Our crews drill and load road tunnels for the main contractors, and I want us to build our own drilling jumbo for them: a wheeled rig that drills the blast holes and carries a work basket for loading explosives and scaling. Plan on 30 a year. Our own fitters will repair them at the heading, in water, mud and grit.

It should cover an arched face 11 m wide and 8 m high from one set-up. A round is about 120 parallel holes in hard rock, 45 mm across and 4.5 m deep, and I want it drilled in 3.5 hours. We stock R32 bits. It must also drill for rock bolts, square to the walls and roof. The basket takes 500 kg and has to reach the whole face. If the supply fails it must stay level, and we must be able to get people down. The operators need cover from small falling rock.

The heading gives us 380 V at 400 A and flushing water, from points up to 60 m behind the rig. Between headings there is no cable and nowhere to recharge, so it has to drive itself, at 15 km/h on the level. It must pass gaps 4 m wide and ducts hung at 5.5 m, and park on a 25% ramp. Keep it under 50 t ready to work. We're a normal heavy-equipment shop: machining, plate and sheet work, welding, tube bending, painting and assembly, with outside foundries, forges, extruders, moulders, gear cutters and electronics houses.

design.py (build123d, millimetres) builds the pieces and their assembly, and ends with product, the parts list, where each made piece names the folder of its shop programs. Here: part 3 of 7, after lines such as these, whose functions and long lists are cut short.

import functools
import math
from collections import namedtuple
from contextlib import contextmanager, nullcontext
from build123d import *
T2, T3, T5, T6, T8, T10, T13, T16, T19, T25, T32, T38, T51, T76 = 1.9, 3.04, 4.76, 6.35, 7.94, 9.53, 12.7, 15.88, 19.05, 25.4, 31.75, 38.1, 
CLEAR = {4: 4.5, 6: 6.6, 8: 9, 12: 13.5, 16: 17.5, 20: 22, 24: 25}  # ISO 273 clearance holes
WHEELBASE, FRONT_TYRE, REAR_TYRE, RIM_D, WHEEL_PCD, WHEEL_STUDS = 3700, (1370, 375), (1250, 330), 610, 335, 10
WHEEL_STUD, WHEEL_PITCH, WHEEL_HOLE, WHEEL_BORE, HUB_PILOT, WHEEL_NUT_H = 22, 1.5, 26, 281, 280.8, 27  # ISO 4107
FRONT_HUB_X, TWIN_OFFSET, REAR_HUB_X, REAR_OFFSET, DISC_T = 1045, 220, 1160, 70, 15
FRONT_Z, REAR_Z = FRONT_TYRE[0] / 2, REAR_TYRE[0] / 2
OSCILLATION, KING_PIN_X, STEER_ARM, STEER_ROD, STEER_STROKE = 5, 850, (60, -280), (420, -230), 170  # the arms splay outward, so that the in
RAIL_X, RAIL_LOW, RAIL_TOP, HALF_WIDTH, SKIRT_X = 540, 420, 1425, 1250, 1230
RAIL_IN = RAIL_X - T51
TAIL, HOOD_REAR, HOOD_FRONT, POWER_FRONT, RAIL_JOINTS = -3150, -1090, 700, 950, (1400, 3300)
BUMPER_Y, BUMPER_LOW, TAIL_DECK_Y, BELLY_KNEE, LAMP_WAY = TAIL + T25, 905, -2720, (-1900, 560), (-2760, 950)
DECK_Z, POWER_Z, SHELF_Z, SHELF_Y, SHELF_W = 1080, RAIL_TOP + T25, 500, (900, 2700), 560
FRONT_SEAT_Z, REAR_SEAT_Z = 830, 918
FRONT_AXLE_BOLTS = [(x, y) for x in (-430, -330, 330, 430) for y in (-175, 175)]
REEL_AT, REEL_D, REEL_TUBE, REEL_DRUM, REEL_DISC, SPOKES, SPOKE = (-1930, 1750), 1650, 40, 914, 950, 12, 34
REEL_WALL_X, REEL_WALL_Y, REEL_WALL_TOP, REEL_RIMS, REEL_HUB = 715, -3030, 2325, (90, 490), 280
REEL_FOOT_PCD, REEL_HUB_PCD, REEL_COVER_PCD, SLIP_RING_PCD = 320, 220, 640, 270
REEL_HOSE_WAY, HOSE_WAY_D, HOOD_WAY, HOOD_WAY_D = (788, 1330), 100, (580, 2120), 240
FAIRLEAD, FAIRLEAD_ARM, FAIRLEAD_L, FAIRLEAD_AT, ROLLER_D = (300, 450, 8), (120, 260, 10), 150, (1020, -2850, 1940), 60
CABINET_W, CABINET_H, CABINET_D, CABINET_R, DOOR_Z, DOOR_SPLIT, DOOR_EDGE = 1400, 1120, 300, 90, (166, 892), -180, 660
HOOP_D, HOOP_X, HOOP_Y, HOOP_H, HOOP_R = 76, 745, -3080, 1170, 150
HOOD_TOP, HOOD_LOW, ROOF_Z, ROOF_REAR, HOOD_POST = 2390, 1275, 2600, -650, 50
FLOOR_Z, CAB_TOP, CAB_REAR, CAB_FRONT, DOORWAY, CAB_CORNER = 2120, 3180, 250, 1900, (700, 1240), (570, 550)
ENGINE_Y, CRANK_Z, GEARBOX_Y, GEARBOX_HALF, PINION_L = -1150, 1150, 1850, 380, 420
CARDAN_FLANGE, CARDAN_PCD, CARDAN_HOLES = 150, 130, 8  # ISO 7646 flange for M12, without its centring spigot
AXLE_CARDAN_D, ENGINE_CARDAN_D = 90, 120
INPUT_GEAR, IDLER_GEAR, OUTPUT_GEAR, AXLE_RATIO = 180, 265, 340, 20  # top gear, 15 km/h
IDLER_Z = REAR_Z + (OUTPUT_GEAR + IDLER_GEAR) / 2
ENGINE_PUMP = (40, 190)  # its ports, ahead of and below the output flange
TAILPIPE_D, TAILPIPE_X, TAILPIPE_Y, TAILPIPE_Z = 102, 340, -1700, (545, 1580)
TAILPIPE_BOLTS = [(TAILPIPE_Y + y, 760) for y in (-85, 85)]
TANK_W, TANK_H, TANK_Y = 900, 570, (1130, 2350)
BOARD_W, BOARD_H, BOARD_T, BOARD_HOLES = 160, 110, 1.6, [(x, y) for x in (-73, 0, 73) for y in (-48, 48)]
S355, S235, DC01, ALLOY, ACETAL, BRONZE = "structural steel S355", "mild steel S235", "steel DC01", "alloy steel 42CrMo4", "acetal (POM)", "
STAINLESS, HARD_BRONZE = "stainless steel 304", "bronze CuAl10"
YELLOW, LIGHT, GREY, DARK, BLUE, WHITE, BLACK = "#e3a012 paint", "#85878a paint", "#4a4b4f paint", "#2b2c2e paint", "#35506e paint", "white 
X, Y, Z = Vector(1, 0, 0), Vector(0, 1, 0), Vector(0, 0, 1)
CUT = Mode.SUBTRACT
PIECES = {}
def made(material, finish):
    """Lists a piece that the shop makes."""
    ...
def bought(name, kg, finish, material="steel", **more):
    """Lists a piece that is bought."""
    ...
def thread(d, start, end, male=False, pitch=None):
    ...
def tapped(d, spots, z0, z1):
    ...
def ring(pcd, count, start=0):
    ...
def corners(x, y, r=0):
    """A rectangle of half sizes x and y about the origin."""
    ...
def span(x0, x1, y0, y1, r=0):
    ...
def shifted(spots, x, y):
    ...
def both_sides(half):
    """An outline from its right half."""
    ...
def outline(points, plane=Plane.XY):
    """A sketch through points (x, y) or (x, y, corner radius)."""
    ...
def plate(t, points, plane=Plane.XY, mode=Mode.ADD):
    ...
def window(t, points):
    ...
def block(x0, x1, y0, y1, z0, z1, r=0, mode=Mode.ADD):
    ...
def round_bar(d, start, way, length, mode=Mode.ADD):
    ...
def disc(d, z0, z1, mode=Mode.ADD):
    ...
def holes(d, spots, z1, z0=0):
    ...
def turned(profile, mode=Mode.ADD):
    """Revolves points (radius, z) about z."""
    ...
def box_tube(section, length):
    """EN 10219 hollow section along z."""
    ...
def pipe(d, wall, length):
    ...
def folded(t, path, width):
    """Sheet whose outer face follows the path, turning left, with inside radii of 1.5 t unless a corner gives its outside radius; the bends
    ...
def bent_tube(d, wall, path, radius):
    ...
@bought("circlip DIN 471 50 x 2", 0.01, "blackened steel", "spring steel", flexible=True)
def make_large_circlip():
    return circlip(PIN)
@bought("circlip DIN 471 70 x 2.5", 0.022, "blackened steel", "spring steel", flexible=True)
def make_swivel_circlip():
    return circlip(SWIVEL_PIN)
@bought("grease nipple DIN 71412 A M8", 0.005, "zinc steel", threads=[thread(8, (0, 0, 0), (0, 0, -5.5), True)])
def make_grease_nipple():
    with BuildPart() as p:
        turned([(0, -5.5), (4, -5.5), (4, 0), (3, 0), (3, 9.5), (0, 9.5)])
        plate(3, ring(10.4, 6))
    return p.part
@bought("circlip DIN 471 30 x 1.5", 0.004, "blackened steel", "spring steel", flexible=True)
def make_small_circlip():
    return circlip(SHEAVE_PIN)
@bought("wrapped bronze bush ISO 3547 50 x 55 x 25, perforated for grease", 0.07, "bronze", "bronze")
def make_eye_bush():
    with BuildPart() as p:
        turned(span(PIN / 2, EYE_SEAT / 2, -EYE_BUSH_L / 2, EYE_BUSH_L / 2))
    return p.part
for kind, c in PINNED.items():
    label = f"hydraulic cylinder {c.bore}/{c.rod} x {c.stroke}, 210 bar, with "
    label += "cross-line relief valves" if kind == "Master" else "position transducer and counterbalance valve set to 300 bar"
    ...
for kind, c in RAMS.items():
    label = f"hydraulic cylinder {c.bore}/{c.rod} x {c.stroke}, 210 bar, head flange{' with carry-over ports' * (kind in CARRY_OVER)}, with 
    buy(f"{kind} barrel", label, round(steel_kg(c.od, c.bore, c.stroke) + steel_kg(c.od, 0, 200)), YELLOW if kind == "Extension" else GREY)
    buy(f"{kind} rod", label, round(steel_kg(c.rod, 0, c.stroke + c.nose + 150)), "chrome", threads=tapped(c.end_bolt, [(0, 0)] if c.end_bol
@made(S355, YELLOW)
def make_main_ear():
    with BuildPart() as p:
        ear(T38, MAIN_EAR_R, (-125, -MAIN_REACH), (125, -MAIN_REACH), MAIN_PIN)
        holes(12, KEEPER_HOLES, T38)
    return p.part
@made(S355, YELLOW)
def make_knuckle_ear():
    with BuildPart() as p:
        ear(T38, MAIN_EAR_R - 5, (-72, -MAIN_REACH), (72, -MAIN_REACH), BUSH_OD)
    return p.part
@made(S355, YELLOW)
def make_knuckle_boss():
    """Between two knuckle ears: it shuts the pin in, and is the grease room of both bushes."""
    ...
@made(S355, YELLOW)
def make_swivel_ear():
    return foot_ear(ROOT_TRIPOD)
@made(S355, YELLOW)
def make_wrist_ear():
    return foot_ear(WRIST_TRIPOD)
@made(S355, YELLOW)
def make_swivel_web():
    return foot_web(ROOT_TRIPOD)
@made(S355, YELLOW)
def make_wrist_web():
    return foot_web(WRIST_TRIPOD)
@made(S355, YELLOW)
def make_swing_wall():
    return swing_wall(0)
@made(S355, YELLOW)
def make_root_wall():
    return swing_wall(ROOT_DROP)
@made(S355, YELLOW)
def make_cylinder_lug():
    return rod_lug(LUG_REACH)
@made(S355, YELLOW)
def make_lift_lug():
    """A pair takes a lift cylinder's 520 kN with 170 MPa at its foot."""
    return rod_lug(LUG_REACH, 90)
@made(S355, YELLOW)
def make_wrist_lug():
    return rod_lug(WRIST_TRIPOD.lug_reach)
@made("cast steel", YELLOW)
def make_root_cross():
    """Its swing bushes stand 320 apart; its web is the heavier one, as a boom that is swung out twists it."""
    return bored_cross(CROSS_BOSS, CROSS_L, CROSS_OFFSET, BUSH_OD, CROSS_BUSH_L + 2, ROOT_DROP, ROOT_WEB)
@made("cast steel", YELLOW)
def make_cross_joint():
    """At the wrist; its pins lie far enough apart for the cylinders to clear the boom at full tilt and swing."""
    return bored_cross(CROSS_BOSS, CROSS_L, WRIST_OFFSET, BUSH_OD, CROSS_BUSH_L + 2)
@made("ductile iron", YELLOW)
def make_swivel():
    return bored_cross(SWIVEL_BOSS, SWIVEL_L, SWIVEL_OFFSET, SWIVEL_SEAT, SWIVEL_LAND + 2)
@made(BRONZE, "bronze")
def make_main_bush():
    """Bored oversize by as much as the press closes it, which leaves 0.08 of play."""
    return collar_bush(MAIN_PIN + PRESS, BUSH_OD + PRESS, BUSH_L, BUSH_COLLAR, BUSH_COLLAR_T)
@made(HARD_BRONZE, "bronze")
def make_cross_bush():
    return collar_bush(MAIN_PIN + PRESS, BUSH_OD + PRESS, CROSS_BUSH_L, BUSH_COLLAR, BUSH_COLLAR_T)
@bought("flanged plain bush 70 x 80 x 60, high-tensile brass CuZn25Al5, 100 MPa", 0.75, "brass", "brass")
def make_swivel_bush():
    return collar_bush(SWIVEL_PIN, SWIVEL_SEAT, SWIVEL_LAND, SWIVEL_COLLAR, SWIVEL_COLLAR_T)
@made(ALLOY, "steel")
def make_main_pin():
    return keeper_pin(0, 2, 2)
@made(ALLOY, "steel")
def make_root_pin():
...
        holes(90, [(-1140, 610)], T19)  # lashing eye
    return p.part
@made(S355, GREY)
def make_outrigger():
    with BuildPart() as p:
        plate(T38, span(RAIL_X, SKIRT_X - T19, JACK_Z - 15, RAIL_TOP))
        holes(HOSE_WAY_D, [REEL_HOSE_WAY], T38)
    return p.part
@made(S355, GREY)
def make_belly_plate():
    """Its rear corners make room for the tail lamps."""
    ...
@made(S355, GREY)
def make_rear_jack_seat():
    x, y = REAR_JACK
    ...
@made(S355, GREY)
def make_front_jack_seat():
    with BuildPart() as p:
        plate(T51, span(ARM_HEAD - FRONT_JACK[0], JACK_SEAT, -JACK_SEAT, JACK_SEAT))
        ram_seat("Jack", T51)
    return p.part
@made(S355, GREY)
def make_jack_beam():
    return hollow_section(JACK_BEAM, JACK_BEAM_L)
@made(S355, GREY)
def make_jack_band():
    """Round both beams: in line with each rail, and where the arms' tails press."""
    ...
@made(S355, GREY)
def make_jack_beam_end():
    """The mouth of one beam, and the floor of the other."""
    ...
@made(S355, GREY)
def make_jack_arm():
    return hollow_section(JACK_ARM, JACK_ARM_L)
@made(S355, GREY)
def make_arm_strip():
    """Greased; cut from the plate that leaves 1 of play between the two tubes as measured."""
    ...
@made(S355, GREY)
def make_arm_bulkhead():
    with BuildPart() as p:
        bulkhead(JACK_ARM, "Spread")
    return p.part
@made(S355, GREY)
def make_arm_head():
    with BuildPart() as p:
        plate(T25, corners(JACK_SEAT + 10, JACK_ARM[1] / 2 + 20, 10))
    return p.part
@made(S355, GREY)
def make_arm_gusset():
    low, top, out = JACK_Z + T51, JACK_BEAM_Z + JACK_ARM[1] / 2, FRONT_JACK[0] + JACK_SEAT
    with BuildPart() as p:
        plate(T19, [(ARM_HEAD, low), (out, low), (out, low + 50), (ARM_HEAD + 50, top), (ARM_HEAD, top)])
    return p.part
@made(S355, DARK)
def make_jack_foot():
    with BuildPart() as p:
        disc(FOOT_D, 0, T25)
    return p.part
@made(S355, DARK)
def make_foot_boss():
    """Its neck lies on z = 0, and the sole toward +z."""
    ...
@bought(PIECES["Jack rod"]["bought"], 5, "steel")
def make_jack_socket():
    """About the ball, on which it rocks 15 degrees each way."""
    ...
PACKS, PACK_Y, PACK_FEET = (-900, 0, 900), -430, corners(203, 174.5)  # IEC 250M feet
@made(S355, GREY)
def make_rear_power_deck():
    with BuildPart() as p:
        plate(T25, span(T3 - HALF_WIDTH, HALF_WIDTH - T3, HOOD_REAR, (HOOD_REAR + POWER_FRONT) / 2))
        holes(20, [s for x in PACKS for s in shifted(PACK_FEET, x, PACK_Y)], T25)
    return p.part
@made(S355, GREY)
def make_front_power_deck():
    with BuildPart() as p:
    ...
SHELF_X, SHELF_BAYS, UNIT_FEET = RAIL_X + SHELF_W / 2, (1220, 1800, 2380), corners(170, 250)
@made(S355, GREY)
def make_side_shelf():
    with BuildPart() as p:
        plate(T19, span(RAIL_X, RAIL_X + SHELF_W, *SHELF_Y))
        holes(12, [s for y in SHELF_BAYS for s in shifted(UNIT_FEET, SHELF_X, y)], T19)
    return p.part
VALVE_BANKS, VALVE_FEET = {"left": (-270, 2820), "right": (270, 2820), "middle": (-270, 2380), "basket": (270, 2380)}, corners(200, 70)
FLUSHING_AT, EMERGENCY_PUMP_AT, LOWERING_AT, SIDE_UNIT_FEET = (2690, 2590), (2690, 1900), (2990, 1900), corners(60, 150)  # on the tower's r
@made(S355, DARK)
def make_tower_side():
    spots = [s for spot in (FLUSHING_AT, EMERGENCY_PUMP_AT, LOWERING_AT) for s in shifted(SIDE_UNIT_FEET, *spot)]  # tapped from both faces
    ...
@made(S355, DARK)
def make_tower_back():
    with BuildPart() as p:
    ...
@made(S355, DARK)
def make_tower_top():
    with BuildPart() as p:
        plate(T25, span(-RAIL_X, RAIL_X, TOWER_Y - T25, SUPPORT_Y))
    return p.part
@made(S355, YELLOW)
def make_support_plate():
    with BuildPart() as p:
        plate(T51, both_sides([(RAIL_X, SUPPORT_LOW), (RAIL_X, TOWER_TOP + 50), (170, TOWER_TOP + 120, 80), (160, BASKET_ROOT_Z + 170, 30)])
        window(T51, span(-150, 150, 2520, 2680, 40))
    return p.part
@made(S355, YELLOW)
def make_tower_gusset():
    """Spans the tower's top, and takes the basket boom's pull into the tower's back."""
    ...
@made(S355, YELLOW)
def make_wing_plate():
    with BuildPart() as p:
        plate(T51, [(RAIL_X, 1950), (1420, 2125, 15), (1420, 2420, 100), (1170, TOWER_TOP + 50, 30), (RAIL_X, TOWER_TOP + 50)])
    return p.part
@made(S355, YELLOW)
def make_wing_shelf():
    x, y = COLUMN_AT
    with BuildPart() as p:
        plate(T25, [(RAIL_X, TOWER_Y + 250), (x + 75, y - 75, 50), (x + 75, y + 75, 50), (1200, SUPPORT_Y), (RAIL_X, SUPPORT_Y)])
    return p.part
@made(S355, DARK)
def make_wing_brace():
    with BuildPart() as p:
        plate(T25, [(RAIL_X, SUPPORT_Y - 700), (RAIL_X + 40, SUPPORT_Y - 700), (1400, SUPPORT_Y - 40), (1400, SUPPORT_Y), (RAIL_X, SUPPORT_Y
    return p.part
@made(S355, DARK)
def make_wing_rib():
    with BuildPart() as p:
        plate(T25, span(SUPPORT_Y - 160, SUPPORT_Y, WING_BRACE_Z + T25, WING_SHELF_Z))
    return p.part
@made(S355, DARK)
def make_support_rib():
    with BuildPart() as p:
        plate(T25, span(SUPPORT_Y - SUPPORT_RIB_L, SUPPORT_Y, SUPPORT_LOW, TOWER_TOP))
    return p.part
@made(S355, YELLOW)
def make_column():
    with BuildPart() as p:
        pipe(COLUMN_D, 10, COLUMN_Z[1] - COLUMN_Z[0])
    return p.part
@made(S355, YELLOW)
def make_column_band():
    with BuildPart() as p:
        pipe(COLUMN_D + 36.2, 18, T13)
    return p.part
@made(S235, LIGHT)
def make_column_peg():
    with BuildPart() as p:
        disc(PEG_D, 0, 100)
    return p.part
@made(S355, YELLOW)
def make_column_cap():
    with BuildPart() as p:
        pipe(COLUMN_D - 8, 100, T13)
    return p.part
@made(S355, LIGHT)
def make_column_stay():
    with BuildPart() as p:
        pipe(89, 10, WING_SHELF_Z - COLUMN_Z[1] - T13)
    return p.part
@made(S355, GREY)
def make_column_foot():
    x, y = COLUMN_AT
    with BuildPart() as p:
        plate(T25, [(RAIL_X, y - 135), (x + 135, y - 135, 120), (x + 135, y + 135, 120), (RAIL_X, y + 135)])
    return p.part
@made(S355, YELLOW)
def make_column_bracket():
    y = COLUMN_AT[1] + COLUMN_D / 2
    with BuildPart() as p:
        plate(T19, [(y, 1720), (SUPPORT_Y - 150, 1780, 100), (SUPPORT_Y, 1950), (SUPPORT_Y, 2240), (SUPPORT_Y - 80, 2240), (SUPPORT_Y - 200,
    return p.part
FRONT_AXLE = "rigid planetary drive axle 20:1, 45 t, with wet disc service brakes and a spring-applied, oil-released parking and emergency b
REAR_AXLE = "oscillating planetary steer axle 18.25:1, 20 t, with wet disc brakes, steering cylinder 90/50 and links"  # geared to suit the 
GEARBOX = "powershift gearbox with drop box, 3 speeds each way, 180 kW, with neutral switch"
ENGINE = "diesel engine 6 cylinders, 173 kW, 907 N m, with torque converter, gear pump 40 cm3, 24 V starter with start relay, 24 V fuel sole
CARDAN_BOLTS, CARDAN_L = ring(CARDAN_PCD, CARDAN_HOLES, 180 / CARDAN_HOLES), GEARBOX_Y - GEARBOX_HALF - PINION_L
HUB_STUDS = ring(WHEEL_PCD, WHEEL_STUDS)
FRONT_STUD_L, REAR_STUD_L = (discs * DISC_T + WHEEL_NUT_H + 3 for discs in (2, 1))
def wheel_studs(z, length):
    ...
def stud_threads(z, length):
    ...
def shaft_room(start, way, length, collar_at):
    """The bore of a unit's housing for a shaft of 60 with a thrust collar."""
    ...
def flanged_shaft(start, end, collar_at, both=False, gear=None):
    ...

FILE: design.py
@bought(FRONT_AXLE, 1350, DARK)
def make_front_axle():
    drop, seat_z = REAR_Z - FRONT_Z, FRONT_SEAT_Z - FRONT_Z
    with BuildPart() as p:
        plate(1400, corners(120, 120, 30), Plane.YZ.offset(-700))
        round_bar(400, (0, -170, drop), Y, 340)
        round_bar(180, (0, 30 - PINION_L, drop), Y, 250)
        round_bar(300, (0, -300, drop), Y, 130)  # spring brake, on the pinion
        for side in (1, -1):
            round_bar(380, (side * 700, 0, 0), X * side, 200)
            block(side * 380 - 95, side * 380 + 95, -215, 215, seat_z - 40, seat_z)
            round_bar(120.2, (side * 779.9, 0, 0), X * side, 40.2, CUT)
        holes(CLEAR[24], FRONT_AXLE_BOLTS, seat_z, seat_z - 40)
        round_bar(70.1, (-900, 0, 0), X, 1800, CUT)
        shaft_room((0, 0, drop), -Y, PINION_L, 300)
    return p.part


@bought(FRONT_AXLE, 190, DARK, threads=stud_threads(FRONT_HUB_X, FRONT_STUD_L))
def make_front_hub():
    x, pilot = FRONT_HUB_X, HUB_PILOT / 2
    with BuildPart() as p:
        turned([(0, 1), (35, 1), (35, 780), (60, 780), (60, 820), (35, 820), (35, 901), (150, 901), (150, x - 35), (195, x - 35), (195, x), (pilot, x), (pilot, x + 170), (120, x + 190), (0, x + 190)])
        wheel_studs(x, FRONT_STUD_L)
    return p.part


@bought(FRONT_AXLE, 12, "steel", threads=tapped(12, CARDAN_BOLTS, PINION_L, PINION_L - 20))
def make_front_pinion():
    return flanged_shaft(19.5, PINION_L, 300)


@bought(REAR_AXLE, 12, "steel", threads=tapped(12, CARDAN_BOLTS, PINION_L, PINION_L - 20))
def make_rear_pinion():
    return flanged_shaft(20, PINION_L, 300)


@bought(REAR_AXLE, 620, DARK)
def make_rear_axle():
    y = STEER_ROD[1]
    with BuildPart() as p:
        plate(1240, corners(90, 100, 25), Plane.YZ.offset(-620))
        round_bar(400, (0, -110, 0), Y, 220)
        round_bar(180, (0, -168, 0), Y, PINION_L + 138)
        round_bar(110, (-215, y, 0), X, 430)
        for side in (1, -1):
            block(side * 185 - 25, side * 185 + 25, y, -80, -40, 40)
            block(side * 655 - 45, side * 655 + 45, -60, 60, -160, 160)
            for z in (-160, 110.2):
                block(*sorted((side * 690, side * KING_PIN_X)), -60, 60, z, z + 49.8)
                round_bar(120, (side * KING_PIN_X, 0, z), Z, 49.8)
        holes(60.1, both_sides([(KING_PIN_X, 0)]), 160, -160)
        round_bar(90, (-STEER_STROKE - 20, y, 0), X, 2 * STEER_STROKE + 40, CUT)
        round_bar(50.2, (-215, y, 0), X, 430, CUT)
        shaft_room((0, 0, 0), Y, PINION_L, 300)
    return p.part


@bought(REAR_AXLE, 130, DARK)
def make_axle_cradle():
    top, rock = REAR_SEAT_Z - REAR_Z, math.radians(OSCILLATION)
    with BuildPart() as p:
        block(-330, 330, -200, 200, top - 40, top, 20)
        for y in (-110.2, 165):
            plate(54.8, both_sides([(130, -130, 100), (130, top - 20)]), Plane.XZ.offset(-y))
        for side in (1, -1):  # stop pads
            block(*sorted((side * 270, side * 320)), -40, 40, 100 / math.cos(rock) + 320 * math.tan(rock), top - 20)
        round_bar(180.2, (0, -170, 0), Y, 340, CUT)
        holes(CLEAR[24], CRADLE_BOLTS, top, top - 40)
    return p.part


def link_stud(x, y, way):
    round_bar(30, (x, y, 0), way, 51)
    round_bar(44, Vector(x, y, 0) + way * 50.4, way, 8)


@bought(REAR_AXLE, 75, DARK)
def make_steering_knuckle():
    """About the king pin; the spindle points to +x."""
    x, y = STEER_ARM
    with BuildPart() as p:
        disc(150, -110, 110)
        disc(60, -160, 160)
        round_bar(140, (0, 0, 0), X, 130)
        round_bar(300, (120, 0, 0), X, 80)
        round_bar(120, (200, 0, 0), X, 130)
        round_bar(160, (330, 0, 0), X, 30)
        plate(40, [(-30, 0), (x - 30, y - 30, 25), (x + 30, y - 30, 25), (30, 0)], Plane.XY.offset(-20))
        for way in (Z, -Z):
            link_stud(x, y, way)
    return p.part


@bought(REAR_AXLE, 95, "#5c5b55 paint", threads=stud_threads(REAR_HUB_X - KING_PIN_X, REAR_STUD_L))
def make_rear_hub():
    x, pilot = REAR_HUB_X - KING_PIN_X, HUB_PILOT / 2
    with BuildPart() as p:
        turned([(60.05, 200.2), (150, 200.2), (150, x - 40), (195, x - 40), (195, x), (pilot, x), (pilot, x + 85), (120, x + 105), (35, x + 105), (30, x + 120), (0, x + 120),
                (0, 360.1), (80.1, 360.1), (80.1, 329.9), (60.05, 329.9)])
        wheel_studs(x, REAR_STUD_L)
    return p.part


@bought(REAR_AXLE, 16, "chrome")
def make_steering_rod():
    x = STEER_ROD[0]
    with BuildPart() as p:
        round_bar(50, (36 - x, 0, 0), X, 2 * x - 72)
        round_bar(89.8, (-20, 0, 0), X, 40)
        for side in (1, -1):
            block(side * x - 38, side * x + 38, -28, 28, -20, 20)
            link_stud(side * x, 0, Z)
    return p.part


STEER_LINK = Vector(KING_PIN_X + STEER_ARM[0] - STEER_ROD[0], STEER_ARM[1] - STEER_ROD[1])


@bought(REAR_AXLE, 6, DARK)
def make_steering_link():
    with BuildPart() as p:
        block(-28, STEER_LINK.length + 28, -28, 28, 20.2, 50.2, 25)
        holes(30.1, [(0, 0), (STEER_LINK.length, 0)], 60)
    return p.part


GEARBOX_FEET = [(x, y) for x in (-RAIL_MID, RAIL_MID) for y in GEARBOX_BOLTS]


@bought(GEARBOX, 440, BLUE)
def make_gearbox():
    half = GEARBOX_HALF - 30
    with BuildPart() as p:
        block(-RAIL_X, RAIL_X, -270, 270, RAIL_LOW - 25, RAIL_LOW, 20)
        plate(500, both_sides([(190, RAIL_LOW), (200, 800), (300, 950, 80), (300, 1360, 120)]), Plane.XZ.offset(-250))
        block(290, 380, -150, 150, 1020, 1240)  # shift valve
        round_bar(220, (0, -half, REAR_Z), Y, 2 * half)
        round_bar(300, (0, -half, CRANK_Z), Y, 120)
        shaft_room((0, -half, REAR_Z), Y, 2 * half, half)
        shaft_room((0, 0, CRANK_Z), -Y, half, 200)
        round_bar(60.1, (0, -29.9, IDLER_Z), -Y, 180.2, CUT)
        for d, z in ((INPUT_GEAR, CRANK_Z), (IDLER_GEAR, IDLER_Z), (OUTPUT_GEAR, REAR_Z)):
            round_bar(d + 14, (0, -85, z), -Y, 70, CUT)
        holes(CLEAR[20], GEARBOX_FEET, RAIL_LOW, RAIL_LOW - 25)
    return p.part


@bought(GEARBOX, 62, "steel", threads=tapped(12, CARDAN_BOLTS, GEARBOX_HALF, GEARBOX_HALF - 20) + tapped(12, CARDAN_BOLTS, -GEARBOX_HALF, 20 - GEARBOX_HALF))
def make_gearbox_output():
    return flanged_shaft(-GEARBOX_HALF, GEARBOX_HALF, 0, both=True, gear=(OUTPUT_GEAR - 0.1, -150, -90))


@bought(GEARBOX, 21, "steel", threads=tapped(12, CARDAN_BOLTS, GEARBOX_HALF, GEARBOX_HALF - 20))
def make_gearbox_input():
    return flanged_shaft(20, GEARBOX_HALF, 200, gear=(INPUT_GEAR - 0.1, 90, 150))


@bought(GEARBOX, 28, "steel")
def make_gearbox_layshaft():
    with BuildPart() as p:
        disc(60, 30, 210)
        disc(IDLER_GEAR - 0.1, 90, 150)
    return p.part


@bought(ENGINE, 860, BLUE)
def make_engine():
    """The output flange is the origin."""
    foot = DECK_Z - CRANK_Z
    with BuildPart() as p:
        plate(830, both_sides([(160, -330, 40), (230, -120), (230, 150), (170, 300), (170, 560), (120, 660, 40)]), Plane.XZ.offset(270))
        round_bar(520, (0, -30, 0), -Y, 250)  # converter
        round_bar(110, (0, -30, -ENGINE_PUMP[1]), Y, 30 + ENGINE_PUMP[0])  # gear pump
        round_bar(200, (0, -1090, 330), -Y, 140)  # fan drive
        round_bar(260, (270, -330, 640), -Y, 680)  # exhaust cleaner
        round_bar(TAILPIPE_D, (TAILPIPE_X, TAILPIPE_Y - ENGINE_Y, TAILPIPE_Z[1] - CRANK_Z), Z, 200)
        round_bar(260, (-270, -400, 640), -Y, 480)  # air cleaner
        round_bar(130, (-280, -270, 100), -Y, 300)  # starter
        block(-310, -250, -560, -480, 150, 215, 8)  # start relay
        block(-250, -160, -1000, -760, 290, 400, 10)  # injection pump
        round_bar(160, (280, -850, 200), -Y, 220)  # alternator
        for y in {y for _, y in ENGINE_FEET}:
            block(-555, 555, y - 45, y + 45, foot, foot + 25)
        holes(CLEAR[20], ENGINE_FEET, foot + 25, foot)
        shaft_room((0, -200, 0), Y, 200, 50)
    return p.part


@bought(ENGINE, 8, "steel", threads=tapped(12, CARDAN_BOLTS, 0, -20))
def make_engine_output():
    return flanged_shaft(-190, 0, -150)


@made(STAINLESS, "stainless steel")
def make_tailpipe():
    """Leads the exhaust out under the frame."""
    with BuildPart() as p:
        pipe(TAILPIPE_D, 2, TAILPIPE_Z[1] - TAILPIPE_Z[0])
    return p.part


@made(STAINLESS, "stainless steel")
def make_tailpipe_stay():
    with BuildPart() as p:
        plate(T6, span(TAILPIPE_X + TAILPIPE_D / 2, RAIL_IN - T6, -40, 40))
    return p.part


@made(STAINLESS, "stainless steel")
def make_tailpipe_foot():
    with BuildPart() as p:
        plate(T6, shifted(corners(115, 50, 10), TAILPIPE_Y, TAILPIPE_BOLTS[0][1]))
        holes(CLEAR[12], TAILPIPE_BOLTS, T6)
    return p.part


@bought("exhaust band clamp for 102 mm, with graphite sleeve", 0.6, "stainless steel", STAINLESS)
def make_tailpipe_clamp():
    with BuildPart() as p:
        disc(TAILPIPE_D + 8, -45, 45)
        block(-12, 12, 0, TAILPIPE_D / 2 + 28, -45, 45)
        disc(TAILPIPE_D, -45, 45, CUT)
    return p.part


@bought("radiator with charge-air cooler and shrouded fan, 173 kW engine", 110, DARK, "aluminium")
def make_radiator():
    with BuildPart() as p:
        block(-530, 530, -80, 80, 0, 1000)
        block(-600, 600, -75, 75, 0, 12)
        round_bar(780, (0, 80, 480), Y, 50)
        for x in range(-450, 451, 100):
            block(x - 35, x + 35, -80, -70, 90, 910, mode=CUT)
        holes(CLEAR[12], RADIATOR_FEET, 12)
    return p.part


def cardan_shaft(length, tube):
    end = [(0, 0), (CARDAN_FLANGE / 2, 0), (CARDAN_FLANGE / 2, 12), (32, 12), (32, 90), (55, 105), (55, 165), (32, 180), (tube / 2, 220)]
    with BuildPart() as p:
        turned(end + [(r, length - z) for r, z in reversed(end)])
        for z in (0, length - 12):
            holes(CLEAR[12], CARDAN_BOLTS, z + 12, z)
    return p.part


@bought("cardan shaft 1050 long, 8 kN m, flanges 150", 38, DARK)
def make_axle_cardan():
    return cardan_shaft(CARDAN_L, AXLE_CARDAN_D)


@bought("cardan shaft 2620 long, 4 kN m, flanges 150, tube 120 x 3, balanced for 2500 rpm", 55, DARK)
def make_engine_cardan():
    return cardan_shaft(GEARBOX_Y - GEARBOX_HALF - ENGINE_Y, ENGINE_CARDAN_D)


# ---------------------------------------------------------------- wheels
def tyre(d, width, lugs):
    r, w, bead = d / 2, width / 2, RIM_D / 2
    wall = [(bead, w - 55), (bead + 35, w - 55), (bead + 60, w - 25), (bead + 150, w), (r - 120, w), (r - 22, w - 18), (r, w - 70)]
    with BuildPart() as p:
        turned(wall + [(a, -b) for a, b in reversed(wall)])
        for side in (1, -1):
            with Locations((0, 0, side * (w / 2 + 15))):
                with PolarLocations(r, lugs, start_angle=side * 90 / lugs):
                    Box(76, 50, w, mode=CUT)
    return p.part


def rim(width, offset):
    """The disc lies on z = 0, and the tyre's middle offset above it."""
    r, w, dish = RIM_D / 2, width / 2 - 55, min(offset, 110)
    with BuildPart() as p:
        turned([(WHEEL_BORE / 2, 0), (205, 0), (r - 12, dish - DISC_T), (r - 12, offset - w - 14), (r + 32, offset - w - 14), (r + 32, offset - w), (r, offset - w), (r, offset + w),
                (r + 32, offset + w), (r + 32, offset + w + 14), (r - 12, offset + w + 14), (r - 12, dish + 5), (200, DISC_T), (WHEEL_BORE / 2, DISC_T)])
        holes(WHEEL_HOLE, HUB_STUDS, DISC_T)
    return p.part


@bought("wheel nut DIN 74361 H, M22 x 1.5, class 10, with captive washer", 0.16, "blackened steel", threads=[thread(WHEEL_STUD, (0, 0, WHEEL_NUT_H), (0, 0, 0), pitch=WHEEL_PITCH)])
def make_wheel_nut():
    with BuildPart() as p:
        with BuildSketch():
            RegularPolygon(16, 6, major_radius=False)
        extrude(amount=WHEEL_NUT_H)
        disc(46, 0, 6)
        disc(WHEEL_STUD, 0, WHEEL_NUT_H, CUT)
    return p.part


FRONT_WHEEL, REAR_WHEEL = "wheel 14.00-24 with lug tyre, 28 ply", "wheel 12.00-24 with lug tyre, 24 ply"


@bought(FRONT_WHEEL, 175, "black rubber", "rubber")
def make_front_tyre():
    return tyre(*FRONT_TYRE, 28)


@bought(FRONT_WHEEL, 90, DARK)
def make_front_rim():
    return rim(FRONT_TYRE[1], TWIN_OFFSET)


@bought(REAR_WHEEL, 125, "black rubber", "rubber")
def make_rear_tyre():
    return tyre(*REAR_TYRE, 24)


@bought(REAR_WHEEL, 78, DARK)
def make_rear_rim():
    return rim(REAR_TYRE[1], REAR_OFFSET)


# ---------------------------------------------------------------- hydraulics and services
@bought("motor-pump set: motor IEC 250M 55 kW 380 V 103 A, with SAE C piston pump 100 cm3 and gear pump", 560, BLUE)
def make_power_pack():
    with BuildPart() as p:
        plate(620, [(x, 250 + z) for k in range(24) for x, z in (ring(490, 24)[k], ring(440, 24, 7.5)[k])], Plane.XZ.offset(-310))  # finned frame
        round_bar(470, (0, -520, 250), Y, 215)
        round_bar(480, (0, 305, 250), Y, 60)
        round_bar(300, (0, 365, 250), Y, 190)
        block(-110, 110, 555, 820, 140, 360, 25)
        round_bar(150, (0, 820, 250), Y, 130)
        block(-110, 110, -110, 110, 450, 600, 15)  # terminal box
        block(-245, 245, -215, 215, 0, 30)
        holes(70, PACK_FEET, 520, 30)
        holes(24, PACK_FEET, 30)
    return p.part


TANK_PORTS, FILTER_AT, FILTER_BOLTS = [(x, 90) for x in (-300, 0, 300, -130)], 2150, ring(190, 4, 45)


@made(S235, DARK)
def make_tank_base():
    with BuildPart() as p:
        plate(T10, span(-RAIL_X, RAIL_X, TANK_Y[0] - 14, TANK_Y[1] + 14))
        holes(CLEAR[12], [(x, y) for x in (-RAIL_MID, RAIL_MID) for y in TANK_BOLTS], T10)
    return p.part


@made(S235, DARK)
def make_tank_shell():
    with BuildPart() as p:
        folded(T6, [(TANK_W / 2, 0), (TANK_W / 2, TANK_H), (-TANK_W / 2, TANK_H), (-TANK_W / 2, 0)], TANK_Y[1] - TANK_Y[0])
        for d, spots in ((150, [(0, 0)]), (6, FILTER_BOLTS)):
            for x, z in shifted(spots, 0, TANK_Y[1] - FILTER_AT):
                round_bar(d, (x, TANK_H, z), -Y, T6, CUT)
    return p.part


@made(S235, DARK)
def make_tank_end():
    with BuildPart() as p:
        plate(T6, both_sides([(TANK_W / 2, 0), (TANK_W / 2, TANK_H, 15)]))
        holes(62, TANK_PORTS, T6)
    return p.part


@bought("weld-on boss G1", 0.6, DARK)
def make_small_boss():
    with BuildPart() as p:
        pipe(80, 25, 20)
    return p.part


@bought("weld-on boss G1 1/2", 0.5, DARK)
def make_large_boss():
    with BuildPart() as p:
        pipe(80, 16, 20)
    return p.part


@bought("tank-top return filter 600 L/min with flange O-ring, breather, level and temperature switch", 14, "aluminium", "aluminium")
def make_oil_filter():
    with BuildPart() as p:
        turned([(0, -380), (72, -380), (72, 0), (110, 0), (110, 10), (75, 10), (75, 110), (55, 130), (0, 130)])
        holes(CLEAR[6], FILTER_BOLTS, 10)
    return p.part


@bought("pilot-operated valve bank, 12 sections, 210 bar, with pressure transducers, proportional solenoids, a check valve at each of two inlets and CAN node, 24 V 4 A", 105, "blackened steel")
def make_valve_bank():
    with BuildPart() as p:
        block(-220, 220, -90, 90, 0, 12)
        block(-175, 175, -80, 80, 0, 150)
        for x in range(-140, 141, 56):  # two tiers, back to back
            block(x - 20, x + 20, -130, 130, 50, 100)
        holes(CLEAR[12], VALVE_FEET, 12)
    return p.part


def side_plate():
    block(-90, 90, -175, 175, 0, 12, 10)
    holes(CLEAR[12], SIDE_UNIT_FEET, 12)


@bought("flushing valve block for three drills, with galleries for water, air and oil mist, a flow switch and a mist pressure switch to each drill, and CAN node, 24 V 2 A", 22, "brass", "brass")
def make_flushing_valve():
    with BuildPart() as p:
        side_plate()
        block(-90, 90, -110, 110, 0, 110, 6)
        for x in (-45, 45):
            for y in (-60, 0, 60):
                round_bar(40, (x, y, 110), Z, 55)
    return p.part


@bought("emergency lowering pump 24 V 2 kW, 5 L/min, 210 bar, with contactor and push button", 16, BLUE)
def make_emergency_pump():
    with BuildPart() as p:
        side_plate()
        block(-65, 65, -65, 65, 0, 110, 10)
        disc(115, 110, 290)
    return p.part


def valve_block():
    side_plate()
    block(-90, 90, -110, 110, 0, 100, 6)


@bought("hand-lever valve, 3 spring-centred sections, 210 bar, for emergency lowering", 14, DARK)
def make_lowering_valve():
    with BuildPart() as p:
        valve_block()
        for y in (-70, 0, 70):
            round_bar(12, (0, y, 100), Z, 130)
            round_bar(32, (0, y, 230), Z, 35)
    return p.part


@bought("dual-circuit brake charging valve with two 2 L accumulators, low-pressure switch and 24 V 1 A parking brake valve that vents when dead", 28, DARK)
def make_brake_valve():
    with BuildPart() as p:
        valve_block()
        for y in (-58, 58):
            with Locations((20, y, 100)):
                turned([(0, 0), (20, 0), (20, 20), (55, 45), (55, 230), (30, 260), (0, 260)])
        round_bar(40, (-60, 0, 100), Z, 70)
    return p.part


@bought("pilot interlock block, two monitored solenoid valves 24 V 1 A that vent when dead", 12, DARK)
def make_interlock_valve():
    with BuildPart() as p:
        valve_block()
        for y in (-50, 50):
            round_bar(40, (0, y, 100), Z, 70)
    return p.part


@bought("diverter valve 90 L/min, 210 bar, with three outlets, solenoid 24 V 1 A", 14, DARK)
def make_diverter_valve():
    with BuildPart() as p:
        valve_block()
        round_bar(45, (0, 0, 100), Z, 70)
    return p.part


def skid():
    block(-200, 200, -275, 275, 0, 12, 15)
    holes(CLEAR[12], UNIT_FEET, 12)


@bought("screw compressor 2 m3/min, 8 bar, 15 kW 380 V, with receiver and oil-mist lubricator", 240, GREY)
def make_compressor():
    with BuildPart() as p:
        skid()
        block(-240, 240, -215, 215, 12, 620, 30)
        round_bar(260, (0, -215, 730), Y, 430)
    return p.part


@bought("multistage water booster pump 300 L/min, 15 bar, 11 kW 380 V, with flow switch", 160, BLUE)
def make_water_pump():
    with BuildPart() as p:
        skid()
        turned([(0, 12), (140, 12), (140, 150), (95, 160), (95, 520), (160, 540), (160, 950), (120, 990), (0, 990)])
        round_bar(90, (0, -200, 85), Y, 400)
    return p.part


@bought("water-cooled plate oil cooler 70 kW with thermostat", 85, "stainless steel")
def make_oil_cooler():
    with BuildPart() as p:
        skid()
        block(-130, 130, -170, 170, 12, 640, 25)
        for z in (110, 540):
            round_bar(70, (0, -220, z), Y, 440)
    return p.part


@bought("diesel tank 150 L with filler and level sender", 55, DARK)
def make_fuel_tank():
    with BuildPart() as p:
        skid()
        block(-250, 250, -220, 220, 12, 720, 40)
        round_bar(90, (-140, 0, 720), Z, 50)
    return p.part


@bought("starter battery 12 V 180 Ah in tray", 52, BLACK, "PP")
def make_battery():
    with BuildPart() as p:
        skid()
        block(-112, 112, -256, 256, 12, 235, 10)
        for y in (-200, 200):
            round_bar(18, (0, y, 235), Z, 20)
    return p.part


@bought("clip-on battery terminal with isolator and fuses, 400 A, 125 A and 50 A", 0.5, "#c0281e plastic", "brass")
def make_battery_fuse():
    with BuildPart() as p:
        plate(30, corners(35, 25, 6))
        disc(18, 0, 20, CUT)
    return p.part


# ---------------------------------------------------------------- reels
LID_L, LID_BOLTS, AIR_INLETS, BAFFLE_Y = 820, (-300, 300), (-2655, -2745), RADIATOR_Y - 83
LIDS = [HOOD_REAR - 15 - LID_L / 2 - k * (LID_L + 6) for k in (0, 1)]


@made(S355, DARK)
def make_reel_wall():
    with BuildPart() as p:
        plate(T25, [(REEL_WALL_Y, DECK_Z), (HOOD_REAR - 10, DECK_Z), (HOOD_REAR - 10, REEL_WALL_TOP), (TAIL_DECK_Y - 40, REEL_WALL_TOP), (REEL_WALL_Y, DECK_Z + HOOP_H)])
        holes(200, [REEL_AT], T25)
        holes(16, shifted(ring(REEL_FOOT_PCD, 6), *REEL_AT), T25)
        holes(12, shifted(ring(SLIP_RING_PCD, 3, 90), *REEL_AT), T25)
        for y in AIR_INLETS:
            window(T25, span(y - 35, y + 35, DECK_Z + 100, REEL_WALL_TOP - 150, 20))
        edge_holes(8, [(y + along, REEL_WALL_TOP) for y in LIDS for along in LID_BOLTS], -Y, T25, 18)
    return p.part


REEL_DRIVE = "hydraulic motor 160 cm3 with planetary gear, spring brake and hollow shaft, 1500 N m"


@bought(REEL_DRIVE, 62, GREY)
def make_reel_drive():
    with BuildPart() as p:
        turned([(55.05, 0), (180, 0), (180, 25), (125, 25), (125, REEL_HUB - 41), (55.05, REEL_HUB - 41), (55.05, 140.1), (80.1, 140.1), (80.1, 99.9), (55.05, 99.9)])
        holes(CLEAR[16], ring(REEL_FOOT_PCD, 6), 25)
    return p.part


@bought(REEL_DRIVE, 28, "steel", threads=tapped(16, ring(REEL_HUB_PCD, 6), REEL_HUB, REEL_HUB - 40) + [thread(90, (0, 0, -T25), (0, 0, 10), False, 2)])
def make_reel_shaft():
    with BuildPart() as p:
        turned([(45, -T25), (55, -T25), (55, 100), (80, 100), (80, 140), (55, 140), (55, REEL_HUB - 40), (135, REEL_HUB - 40), (135, REEL_HUB), (36, REEL_HUB), (36, 10), (45, 10)])
        holes(16, ring(REEL_HUB_PCD, 6), REEL_HUB, REEL_HUB - 40)
    return p.part


def rotary_housing(d):
    with BuildPart() as p:
        turned([(55.1, 0), (155, 0), (155, 12), (d / 2, 12), (d / 2, 220), (d / 2 - 10, 230), (0, 230), (0, 200.2), (55.1, 200.2)])
        holes(CLEAR[12], ring(SLIP_RING_PCD, 3, 90), 12)
    return p.part


def rotary_core():
    with BuildPart() as p:
        turned([(36, -30), (45, -30), (45, 0), (55, 0), (55, 200), (0, 200), (0, 40), (36, 40)])
    return p.part


SLIP_RING, WATER_SWIVEL = "sealed slip-ring unit, 4 rings, 400 A 690 V", "rotary union DN 50 for water, 25 bar"
CORE_THREAD = [thread(90, (0, 0, 0), (0, 0, -30), True, 2)]


@bought(SLIP_RING, 16, "aluminium", "aluminium")
def make_slip_ring_housing():
    return rotary_housing(230)


@bought(SLIP_RING, 9, "copper", "copper", threads=CORE_THREAD)
def make_slip_ring_rotor():
    return rotary_core()


@bought(WATER_SWIVEL, 12, "brass", "brass")
def make_water_union():
    return rotary_housing(150)


@bought(WATER_SWIVEL, 7, "stainless steel", STAINLESS, threads=CORE_THREAD)
def make_water_union_rotor():
    return rotary_core()


DRUM_Z, SPOKE_ROOT = (REEL_RIMS[0] - 30, REEL_RIMS[1] + 30), REEL_DRUM / 2 - 12
SPOKE_L, REEL_COVER_BOLTS = REEL_D / 2 - REEL_TUBE - SPOKE_ROOT, ring(REEL_COVER_PCD, 4, 70)
SPACER_L, DRUM_ENTRY, GLAND_SEAT, REEL_LINES = DRUM_Z[1] - REEL_HUB - T13, 425, 70, {-1: 60, 1: 64}
DRUM_HOLES = [(GLAND_SEAT, 90, DRUM_ENTRY - DRUM_Z[0]), *[(SPOKE, (k + 0.5) * 360 / SPOKES, z - DRUM_Z[0]) for z in REEL_RIMS for k in range(SPOKES // 2)]]


@made(S235, YELLOW)
def make_reel_drum():
    """Half a drum. One half's large hole takes the gland, and the other's drains it."""
    with BuildPart() as p:
        revolve(outline(span(REEL_DRUM / 2 - T8, REEL_DRUM / 2, 0, DRUM_Z[1] - DRUM_Z[0]), Plane.XZ), Axis.Z, 180)
        for d, angle, z in DRUM_HOLES:
            round_bar(d, (0, 0, z), X.rotate(Axis.Z, angle), REEL_DRUM, CUT)
    return p.part


@bought("weld-in strain-relief gland for 58 to 65 mm", 1.4, YELLOW)
def make_drum_gland():
    r = GLAND_SEAT / 2
    with BuildPart() as p:
        turned([(r - 2, -6), (r - 0.05, -6), (r - 0.05, 3), (r + 13, 3), (r + 13, 32), (r + 7, 40), (r + 3, 40), (r - 2, 18)])
    return p.part


@made(S355, YELLOW)
def make_reel_web():
    with BuildPart() as p:
        disc(REEL_DRUM - 2 * T8 - 0.2, 0, T13)
        holes(110, [(0, 0)], T13)
        holes(CLEAR[16], ring(REEL_HUB_PCD, 6), T13)
    return p.part


@made(S235, YELLOW)
def make_reel_spoke():
    with BuildPart() as p:
        pipe(SPOKE - 0.3, 3, SPOKE_L)  # pipe 33.7
    return p.part


@made(S235, YELLOW)
def make_reel_rim():
    """A third of a ring."""
    with BuildPart() as p:
        with BuildSketch(Plane.XZ):
            with Locations(((REEL_D - REEL_TUBE) / 2, 0)):
                Circle(REEL_TUBE / 2)
                Circle(REEL_TUBE / 2 - 3, mode=CUT)
        revolve(axis=Axis.Z, revolution_arc=120)
    return p.part


def tapped_bar(size, length):
    with BuildPart() as p:
        plate(length, corners(size / 2, size / 2))
        disc(8, length - 18, length, CUT)
        disc(6.8, length - 23, length, CUT)
    return p.part


@made(S235, YELLOW)
def make_cover_spacer():
    return tapped_bar(25, SPACER_L)


@made(DC01, YELLOW)
def make_reel_cover():
    with BuildPart() as p:
        disc(REEL_DISC, 0, T3)
        holes(CLEAR[8], REEL_COVER_BOLTS, T3)
        holes(16, [(0, 0)], T3)
        with BuildSketch():  # hand holds
            with Locations(*[(x, y - math.copysign(65, y)) for x, y in REEL_COVER_BOLTS[::2]]):
                SlotOverall(90, 28, rotation=90)
        extrude(amount=T3, mode=CUT)
    return p.part


def winding(d, turns):
    low, pitch = REEL_RIMS[0] + SPOKE / 2, (REEL_RIMS[1] - REEL_RIMS[0] - SPOKE) / turns
    crowns = [(d / 2 - sink * pitch, low + (k + along) * pitch) for k in range(turns) for along, sink in ((0, 0.35), (0.3, 0), (0.7, 0))]
    with BuildPart() as p:
        turned([(REEL_DRUM / 2, low), *crowns, (d / 2 - 0.35 * pitch, low + turns * pitch), (REEL_DRUM / 2, low + turns * pitch)])
    return p.part


@bought("trailing cable 3 x 185 + 3 x 35 mm2, 0.6/1 kV, 400 A, 100 m, wound", 900, "black rubber", "rubber")
def make_trailing_cable():
    return winding(1450, 6)


@bought("water hose DN 50, 20 bar, 80 m, wound", 190, "black rubber", "rubber")
def make_water_hose():
    return winding(1420, 5)


@made(S355, YELLOW)
def make_fairlead_frame():
    w, h, wall = FAIRLEAD
    with BuildPart() as p:
        box_tube(FAIRLEAD, FAIRLEAD_L)
        for side in (1, -1):
            for way, spot in ((Y, Vector(side * 85, 0, FAIRLEAD_L - 32)), (X, Vector(0, side * 160, 45))):
                for end in (way, -way):
                    round_bar(CLEAR[12], spot + end * ((h if way == Y else w) / 2), -end, wall, CUT)
    return p.part


@made(S355, YELLOW)
def make_fairlead_arm():
    return hollow_section(FAIRLEAD_ARM, FAIRLEAD_AT[0] - FAIRLEAD[0] / 2 - REEL_WALL_X - T25)


def roller(length):
    half = length / 2
    end = [(0, half - 28), (6, half - 28), (6, half), (12, half), (12, half - 4), (ROLLER_D / 2, half - 4)]
    with BuildPart() as p:
        turned(end + [(r, -z) for r, z in reversed(end)])
    return p.part


def roller_ends(length):
    return [thread(12, (0, 0, side * length / 2), (0, 0, side * (length / 2 - 28))) for side in (1, -1)]


LONG_ROLLER, SHORT_ROLLER = (FAIRLEAD[k] - 2 * FAIRLEAD[2] for k in (1, 0))


@bought("nylon guide roller 60 x 434 on a tapped spindle", 2.2, WHITE, "steel", threads=roller_ends(LONG_ROLLER))
def make_long_roller():
    return roller(LONG_ROLLER)


@bought("nylon guide roller 60 x 284 on a tapped spindle", 1.5, WHITE, "steel", threads=roller_ends(SHORT_ROLLER))
def make_short_roller():
    return roller(SHORT_ROLLER)


# ---------------------------------------------------------------- covers
HOOD_SECTION, HOOD_POST_L = (HOOD_POST, HOOD_POST, 8), FLOOR_Z - T10 - POWER_Z
HOOD_POSTS, HOOD_BOLT_Z = (HOOD_REAR + HOOD_POST / 2, HOOD_FRONT - T3 - HOOD_POST / 2), (POWER_Z + 60, POWER_Z + HOOD_POST_L - 60)
HOOD_POST_X, ROOF_POSTS = HALF_WIDTH - T3 - HOOD_POST / 2, [(x, y) for x in (-560, 560) for y in (ROOF_REAR + 70, 150)]
PANEL_BOLTS = [(y, z) for y in HOOD_POSTS for z in HOOD_BOLT_Z]


@made(S355, GREY)
def make_hood_post():
    with BuildPart() as p:
        box_tube(HOOD_SECTION, HOOD_POST_L)
        for z in HOOD_BOLT_Z:
            for way in (X, Y, -Y):
                round_bar(8, way * (HOOD_POST / 2) + Z * (z - POWER_Z), -way, HOOD_SECTION[2], CUT)
    return p.part


@made(S235, GREY)
def make_roof_post():
    return tapped_bar(40, ROOF_Z - T5 - POWER_Z)


@made(DC01, YELLOW)
def make_side_panel():
    with BuildPart() as p:
        plate(T3, [(HOOD_FRONT, 1335), (570, 1345, 30), (500, 1422, 30), (-330, 1422, 30), (-430, HOOD_LOW, 30), (HOOD_REAR - T3, HOOD_LOW), (HOOD_REAR - T3, HOOD_TOP, 8), (HOOD_FRONT, HOOD_TOP)])
        for z in range(1675, 1970, 72):
            window(T3, span(-410, 10, z - 9, z + 9, 8))
        window(T3, span(-870, -690, 1380, 1412, 14))  # hand hold
        holes(CLEAR[8], PANEL_BOLTS, T3)
    return p.part


@made(DC01, YELLOW)
def make_hood_front():
    with BuildPart() as p:
        plate(T3, span(945, HALF_WIDTH - T3 - 1, 1335, FLOOR_Z - T10 - 3, 5))
        holes(CLEAR[8], [(HOOD_POST_X, z) for z in HOOD_BOLT_Z], T3)
    return p.part


@made(DC01, YELLOW)
def make_hood_back():
    """Drawn in (-y, z)."""
    half = HALF_WIDTH - 5
    with BuildPart() as p:
        folded(T3, [(T3 - HOOD_REAR, POWER_Z + 5), (T3 - HOOD_REAR, HOOD_TOP), (-HOOD_REAR - 290, HOOD_TOP)], 2 * half)
        for side in (1, -1):
            for z in HOOD_BOLT_Z:
                round_bar(CLEAR[8], (-HOOD_REAR, z, half + side * HOOD_POST_X), X, T3, CUT)
            round_bar(HOOD_WAY_D, (-HOOD_REAR, HOOD_WAY[1], half + side * HOOD_WAY[0]), X, T3, CUT)
    return p.part


@made(S235, YELLOW)
def make_hood_roof():
    with BuildPart() as p:
        plate(T5, both_sides([(HALF_WIDTH - T3, ROOF_REAR), (HALF_WIDTH - T3, CAB_CORNER[1] - 5), (CAB_CORNER[0], CAB_REAR - 8)]))
        holes(CLEAR[8], ROOF_POSTS, T5)
    return p.part


@made(DC01, YELLOW)
def make_roof_cheek():
    with BuildPart() as p:
        plate(T3, [(HOOD_FRONT, HOOD_TOP + 2), (-300, HOOD_TOP + 2), (-520, 2530, 150), (ROOF_REAR, 2550), (ROOF_REAR, ROOF_Z), (HOOD_FRONT, ROOF_Z)])
    return p.part


LID_BOLT_X = REEL_WALL_X + T25 / 2


def lid(rows):
    """With louvres at these distances from its front edge."""
    x = REEL_WALL_X + T25 + 20
    with BuildPart() as p:
        folded(T3, [(x, -45), (x, T3), (-x, T3), (-x, -45)], LID_L)
        for a, z in shifted(corners(LID_BOLT_X, LID_BOLTS[1]), 0, LID_L / 2):
            round_bar(CLEAR[8], (a, 0, z), Y, T3, CUT)
        with BuildSketch(Plane.XZ):
            with Locations(*[(0, z) for z in rows]):
                with GridLocations(440, 0, 3, 1):
                    SlotOverall(410, 32)
        extrude(amount=-T3, mode=CUT)
    return p.part


@made(DC01, YELLOW)
def make_engine_lid():
    """The cooling air leaves here, and under the engine."""
    return lid(range(95, LID_L - 90, 45))


@made(DC01, YELLOW)
def make_radiator_lid():
    """The cooling air enters here, over the cabinet and through both walls: 0.6 m2 in all."""
    return lid(range(LID_L - 125, LID_L, 45))


@made(S235, DARK)
def make_air_baffle():
    """Closes the bay round the radiator, so that the fan draws no air twice."""
    with BuildPart() as p:
        plate(T5, both_sides([(500, 915, 10), (500, 0), (REEL_WALL_X, 0), (REEL_WALL_X, REEL_WALL_TOP - DECK_Z - 3)]))
        window(T5, CABLE_WINDOW)
    return p.part


@bought("self-adhesive amber reflector 175 x 90", 0.1, "#e6e03c plastic", "acrylic")
def make_reflector():
    with BuildPart() as p:
        plate(8, corners(87.5, 45, 8))
    return p.part


@bought("LED tail lamp 24 V 5 W", 0.6, "#5a1512 plastic", "PC", threads=tapped(12, LAMP_BOLTS, 0, 25))
def make_tail_lamp():
    with BuildPart() as p:
        plate(50, corners(95, 48, 12))
        holes(12, LAMP_BOLTS, 25)
    return p.part


# ---------------------------------------------------------------- cabinet, drawn in (x, z) from its bottom edge
HOOP_PATH = [(HOOP_X, 0), (HOOP_X, HOOP_H), (-HOOP_X, HOOP_H), (-HOOP_X, 0)]
HANDLE_Z, HANDLE_OFF, HINGE_Z, DOOR_GAP = 530, 60, (DOOR_Z[0] + 110, DOOR_Z[1] - 110), 4
SWITCHGEAR = {"Main breaker": [(-470, 650)], "Motor starter": [(x, 650) for x in (-200, -20, 160)], "Auxiliary starter": [(340, 650)], "Power supply": [(520, 650)]}
LYING_GEAR, GEAR_FEET, BOARD_AT, CABLE_WAY = {"Branch fuses": (-440, 290), "Safety relay": (40, 260)}, [(0, -150), (0, 150)], (330, 320), 1000
CONTROL_FUSES_AT, CONTROL_FUSE_FEET = (540, 330), [(0, -100), (0, 100)]
CABLE_ROW, CABLE_WINDOW, REBATE, GASKET_T = CABLE_WAY + 40, span(-600, 600, CABLE_WAY - 55, CABLE_WAY + 85, 30), 25, 5
Lead = namedtuple("Lead", "d x")  # its size, and where it leaves the cabinet

LEADS = {"supply": Lead(45, -470), "isolator": Lead(12, -400), "earth": Lead(16, -325), "compressor": Lead(16, 315), "water pump": Lead(16, 365), "battery": Lead(14, 520),
         "fuel solenoid": Lead(6, 420), "oil switches": Lead(8, 440), "flow switch": Lead(8, 460), "left lamp": Lead(8, -570), "right lamp": Lead(8, 570), "basket": Lead(14, 270),
         "brake": Lead(8, -285), "interlock": Lead(10, -260), "driver": Lead(10, -55),
         **{f"motor {k}": Lead(32, x) for k, (x, _) in enumerate(SWITCHGEAR["Motor starter"])},
         **{f"bank {k}": Lead(12, x) for k, x in enumerate((-140, 70, -115, 95))}, **{f"console {k}": Lead(10, x) for k, x in enumerate((-90, 220, 245))}}
PANEL_EARTH, DOOR_EARTH, FRAME_EARTH = (LEADS["earth"].x, 800), (580, 330), (-2390, 2200)


@made(S235, GREY)
def make_guard_hoop():
    with BuildPart() as p:
        bent_tube(HOOP_D, 6, HOOP_PATH, HOOP_R)
    return p.part


@made(DC01, YELLOW)
def make_cabinet_shell():
    x = CABINET_W / 2
    with BuildPart() as p:
        folded(T3, [(0, 0), (x, 0), (x, CABINET_H, CABINET_R), (0, CABINET_H)], CABINET_D)
        for a, z in CABINET_FEET[1:3]:
            round_bar(CLEAR[12], (a, 0, CABINET_D / 2 + z), Y, T3, CUT)
    return p.part


CABINET_OUTLINE = both_sides([(CABINET_W / 2, 0, 7), (CABINET_W / 2, CABINET_H, CABINET_R)])


@made(S235, YELLOW)
def make_cabinet_face():
    with BuildPart() as p:
        plate(T6, CABINET_OUTLINE)
        window(T6, span(-DOOR_EDGE, DOOR_EDGE, *DOOR_Z, 4))
    return p.part


@made(S235, YELLOW)
def make_cabinet_back():
    with BuildPart() as p:
        plate(T6, CABINET_OUTLINE)
        window(T6, CABLE_WINDOW)
        holes(6, [s for spots in SWITCHGEAR.values() for spot in spots for s in shifted(GEAR_FEET, *spot)], T6)
        holes(6, [(x + along, z) for x, z in LYING_GEAR.values() for _, along in GEAR_FEET], T6)
        holes(6, shifted(CONTROL_FUSE_FEET, *CONTROL_FUSES_AT), T6)
        holes(4, shifted(BOARD_HOLES, *BOARD_AT), T6)
    return p.part


@bought("cable entry grommet strip, EPDM, IP65, pierced to suit", 2.5, "black rubber", "rubber")
def make_cable_grommet():
    with BuildPart() as p:
        plate(12, span(-620, 620, CABLE_WAY - 75, CABLE_WAY + 105))
        for d, x in LEADS.values():
            holes(d, [(x, CABLE_ROW)], 12)
    return p.part


def door_rebate(t, outside, inside):
    """A frame round both doors, by its widths outside and inside their openings."""
    with BuildPart() as p:
        plate(t, span(-DOOR_EDGE - outside, DOOR_EDGE + outside, DOOR_Z[0] - outside, DOOR_Z[1] + outside, 4))
        for side in (1, -1):
            window(t, span(*sorted((DOOR_SPLIT + side * inside, side * (DOOR_EDGE - inside))), DOOR_Z[0] + inside, DOOR_Z[1] - inside, 4))
    return p.part


@made(DC01, YELLOW)
def make_door_frame():
    return door_rebate(T3, REBATE, REBATE)


@bought("self-adhesive hollow EPDM foam gasket 15 x 5, soft, 40 N/m when shut", 0.06, "black rubber", "foam")
def make_door_gasket():  # the doors squeeze it by a third
    return door_rebate(GASKET_T, 15 - REBATE, REBATE)


@bought("weld-on earth stud M8 with nut and serrated washer", 0.02, "copper")
def make_earth_stud():
    with BuildPart() as p:
        turned([(0, 0), (9, 0), (9, 4), (4, 4), (4, 18), (0, 18)])
        plate(6.5, ring(15, 6), Plane.XY.offset(8))
    return p.part


def door(side):
    with BuildPart() as p:
        plate(T3, span(*sorted((DOOR_SPLIT + side * DOOR_GAP, side * (DOOR_EDGE - DOOR_GAP))), DOOR_Z[0] + DOOR_GAP, DOOR_Z[1] - DOOR_GAP, 4))
        holes(16.3, [(DOOR_SPLIT + side * HANDLE_OFF, HANDLE_Z)], T3)
    return p.part


@made(DC01, YELLOW)
def make_left_door():
    return door(-1)


@made(DC01, YELLOW)
def make_right_door():
    return door(1)


HINGE, LATCH = "weld-on hinge 80 x 64", "quarter-turn cabinet latch with key-locking T-handle, ramped cam and friction washer"


@bought(HINGE, 0.12, YELLOW)
def make_hinge_leaf():
    """About its pin, with the leaf toward +x."""
    with BuildPart() as p:
        block(0, 32, 0, 7, -40, 40)
        disc(12, -40, 40)
        block(-7, 9.5, -7, 8, -20.1, 20.1, mode=CUT)
        disc(6, -40, 40)
    return p.part


@bought(HINGE, 0.1, YELLOW)
def make_hinge_flap():
    with BuildPart() as p:
        block(-32, -9.5, 0, 7, -40, 40)
        block(-10, 0, 0, 7, -20, 20)
        disc(12, -20, 20)
        disc(6.1, -20, 20, CUT)
    return p.part


@bought(LATCH, 0.15, BLACK, "zinc", threads=[thread(8, (0, 0, -T3 - 0.1), (0, 0, -14), True)])
def make_door_handle():
    with BuildPart() as p:
        turned([(0, -14), (4, -14), (4, -T3 - 0.1), (8, -T3 - 0.1), (8, 0), (13, 0), (11, 22), (0, 22)])
        block(-12, 12, -68, 68, 20, 32, 8)
        disc(17, 32, 33)  # lock barrel
        block(-1.2, 1.2, -4, 4, 18, 33, mode=CUT)
    return p.part


@bought(LATCH, 0.05, "zinc steel", threads=[thread(8, (0, 0, -T3 - 0.1), (0, 0, -14))])
def make_latch_cam():
    with BuildPart() as p:
        disc(24, -14, -T3 - 0.1)
        plate(52, both_sides([(12, -14), (12, -T3 - T6 - 3), (3, -T3 - T6)]), Plane.YZ)  # its ramps draw the door in by 3
        disc(8, -14, 0, CUT)
    return p.part


def switchgear(width, depth):
    with BuildPart() as p:
        block(-width / 2, width / 2, -165, 165, 0, 10)
        block(-width / 2, width / 2, -130, 130, 0, depth, 6)
        block(-width / 4, width / 4, -50, 50, depth, depth + 15)
        holes(CLEAR[6], GEAR_FEET, 10)
    return p.part


@bought("moulded-case circuit breaker 400 A 400 V with cable-worked drive, earth-leakage and phase relay", 9, "grey plastic", "PA6-GF30 V0")
def make_main_breaker():
    return switchgear(210, 150)


@bought("padlockable isolator handle with drive cable for a 400 A breaker, IP66", 4, "#c0281e paint")
def make_isolator_handle():
    with BuildPart() as p:
        block(-50, 50, -125, 125, 0, 12, 10)
        block(-50, 50, -70, 70, 0, 220, 10)
        round_bar(60, (50, 0, 130), X, 25)
        block(75, 95, -14, 14, 60, 200, 5)
        holes(CLEAR[12], ISOLATOR_FEET, 12)
    return p.part


@bought("shrouded three-pole fuse bases on a busbar: 3 x 160 A, 50 A, 35 A and 6 A, 400 V", 9, "grey plastic", "PA6-GF30 V0")
def make_branch_fuses():
    return switchgear(180, 150)


@bought("covered blade fuse block 24 V, 16 ways, 100 A busbar: 3 x 7.5 A, 5 x 5 A, 7 x 3 A and a spare", 0.8, BLACK, "PA6-GF30 V0")
def make_control_fuses():
    with BuildPart() as p:
        block(-45, 45, -115, 115, 0, 10, 6)
        block(-45, 45, -85, 85, 0, 70, 6)
        holes(CLEAR[6], CONTROL_FUSE_FEET, 10)
    return p.part


@bought("two-channel safety relay PL e, 24 V, with monitored reset and 7 contacts of 8 A, on a rail with terminals", 1.5, "#e6c81e plastic", "PA6-GF30 V0")
def make_safety_relay():
    return switchgear(100, 110)


@bought("star-delta starter 55 kW 110 A with overload relay, contactor coils 24 V", 8, "grey plastic", "PA6-GF30 V0")
def make_motor_starter():
    return switchgear(160, 180)


@bought("twin motor starter 15 kW and 11 kW, contactor coils 24 V", 3, "grey plastic", "PA6-GF30 V0")
def make_auxiliary_starter():
    return switchgear(120, 140)


@bought("power supply and battery charger 380 V to 24 V 40 A, fused", 4, "aluminium", "aluminium")
def make_power_supply():
    return switchgear(130, 150)


@made("FR4", "green plastic")
def make_controller_board():
    with BuildPart() as p:
        plate(BOARD_T, corners(BOARD_W / 2, BOARD_H / 2))
        holes(4.3, BOARD_HOLES, BOARD_T)
    return p.part


@bought("hexagon spacer M4 x 15, male-female", 0.005, "brass", "brass", threads=[thread(4, (0, 0, 0), (0, 0, -6), True), thread(4, (0, 0, 15), (0, 0, 6))])
def make_board_spacer():
    with BuildPart() as p:
        plate(15, ring(8, 6))
        disc(4, -6, 0)
        disc(4, 6, 15, CUT)
    return p.part

PIECES["Board screw"] = {"bought": "ISO7045 M4x8"}


@functools.cache
def make_board_screw():
    with BuildPart() as p:
        turned([(0, -8), (2, -8), (2, 0), (4, 0), (4, 2), (2.5, 3.1), (0, 3.1)])
    return p.part


# ---------------------------------------------------------------- platform, canopy and ladder
FURNITURE = {"Drill console": [(x, CAB_FRONT - 230) for x in (-800, 0, 800)], "Seat": [(-200, 720)], "Steering column": [(-200, 1270)]}
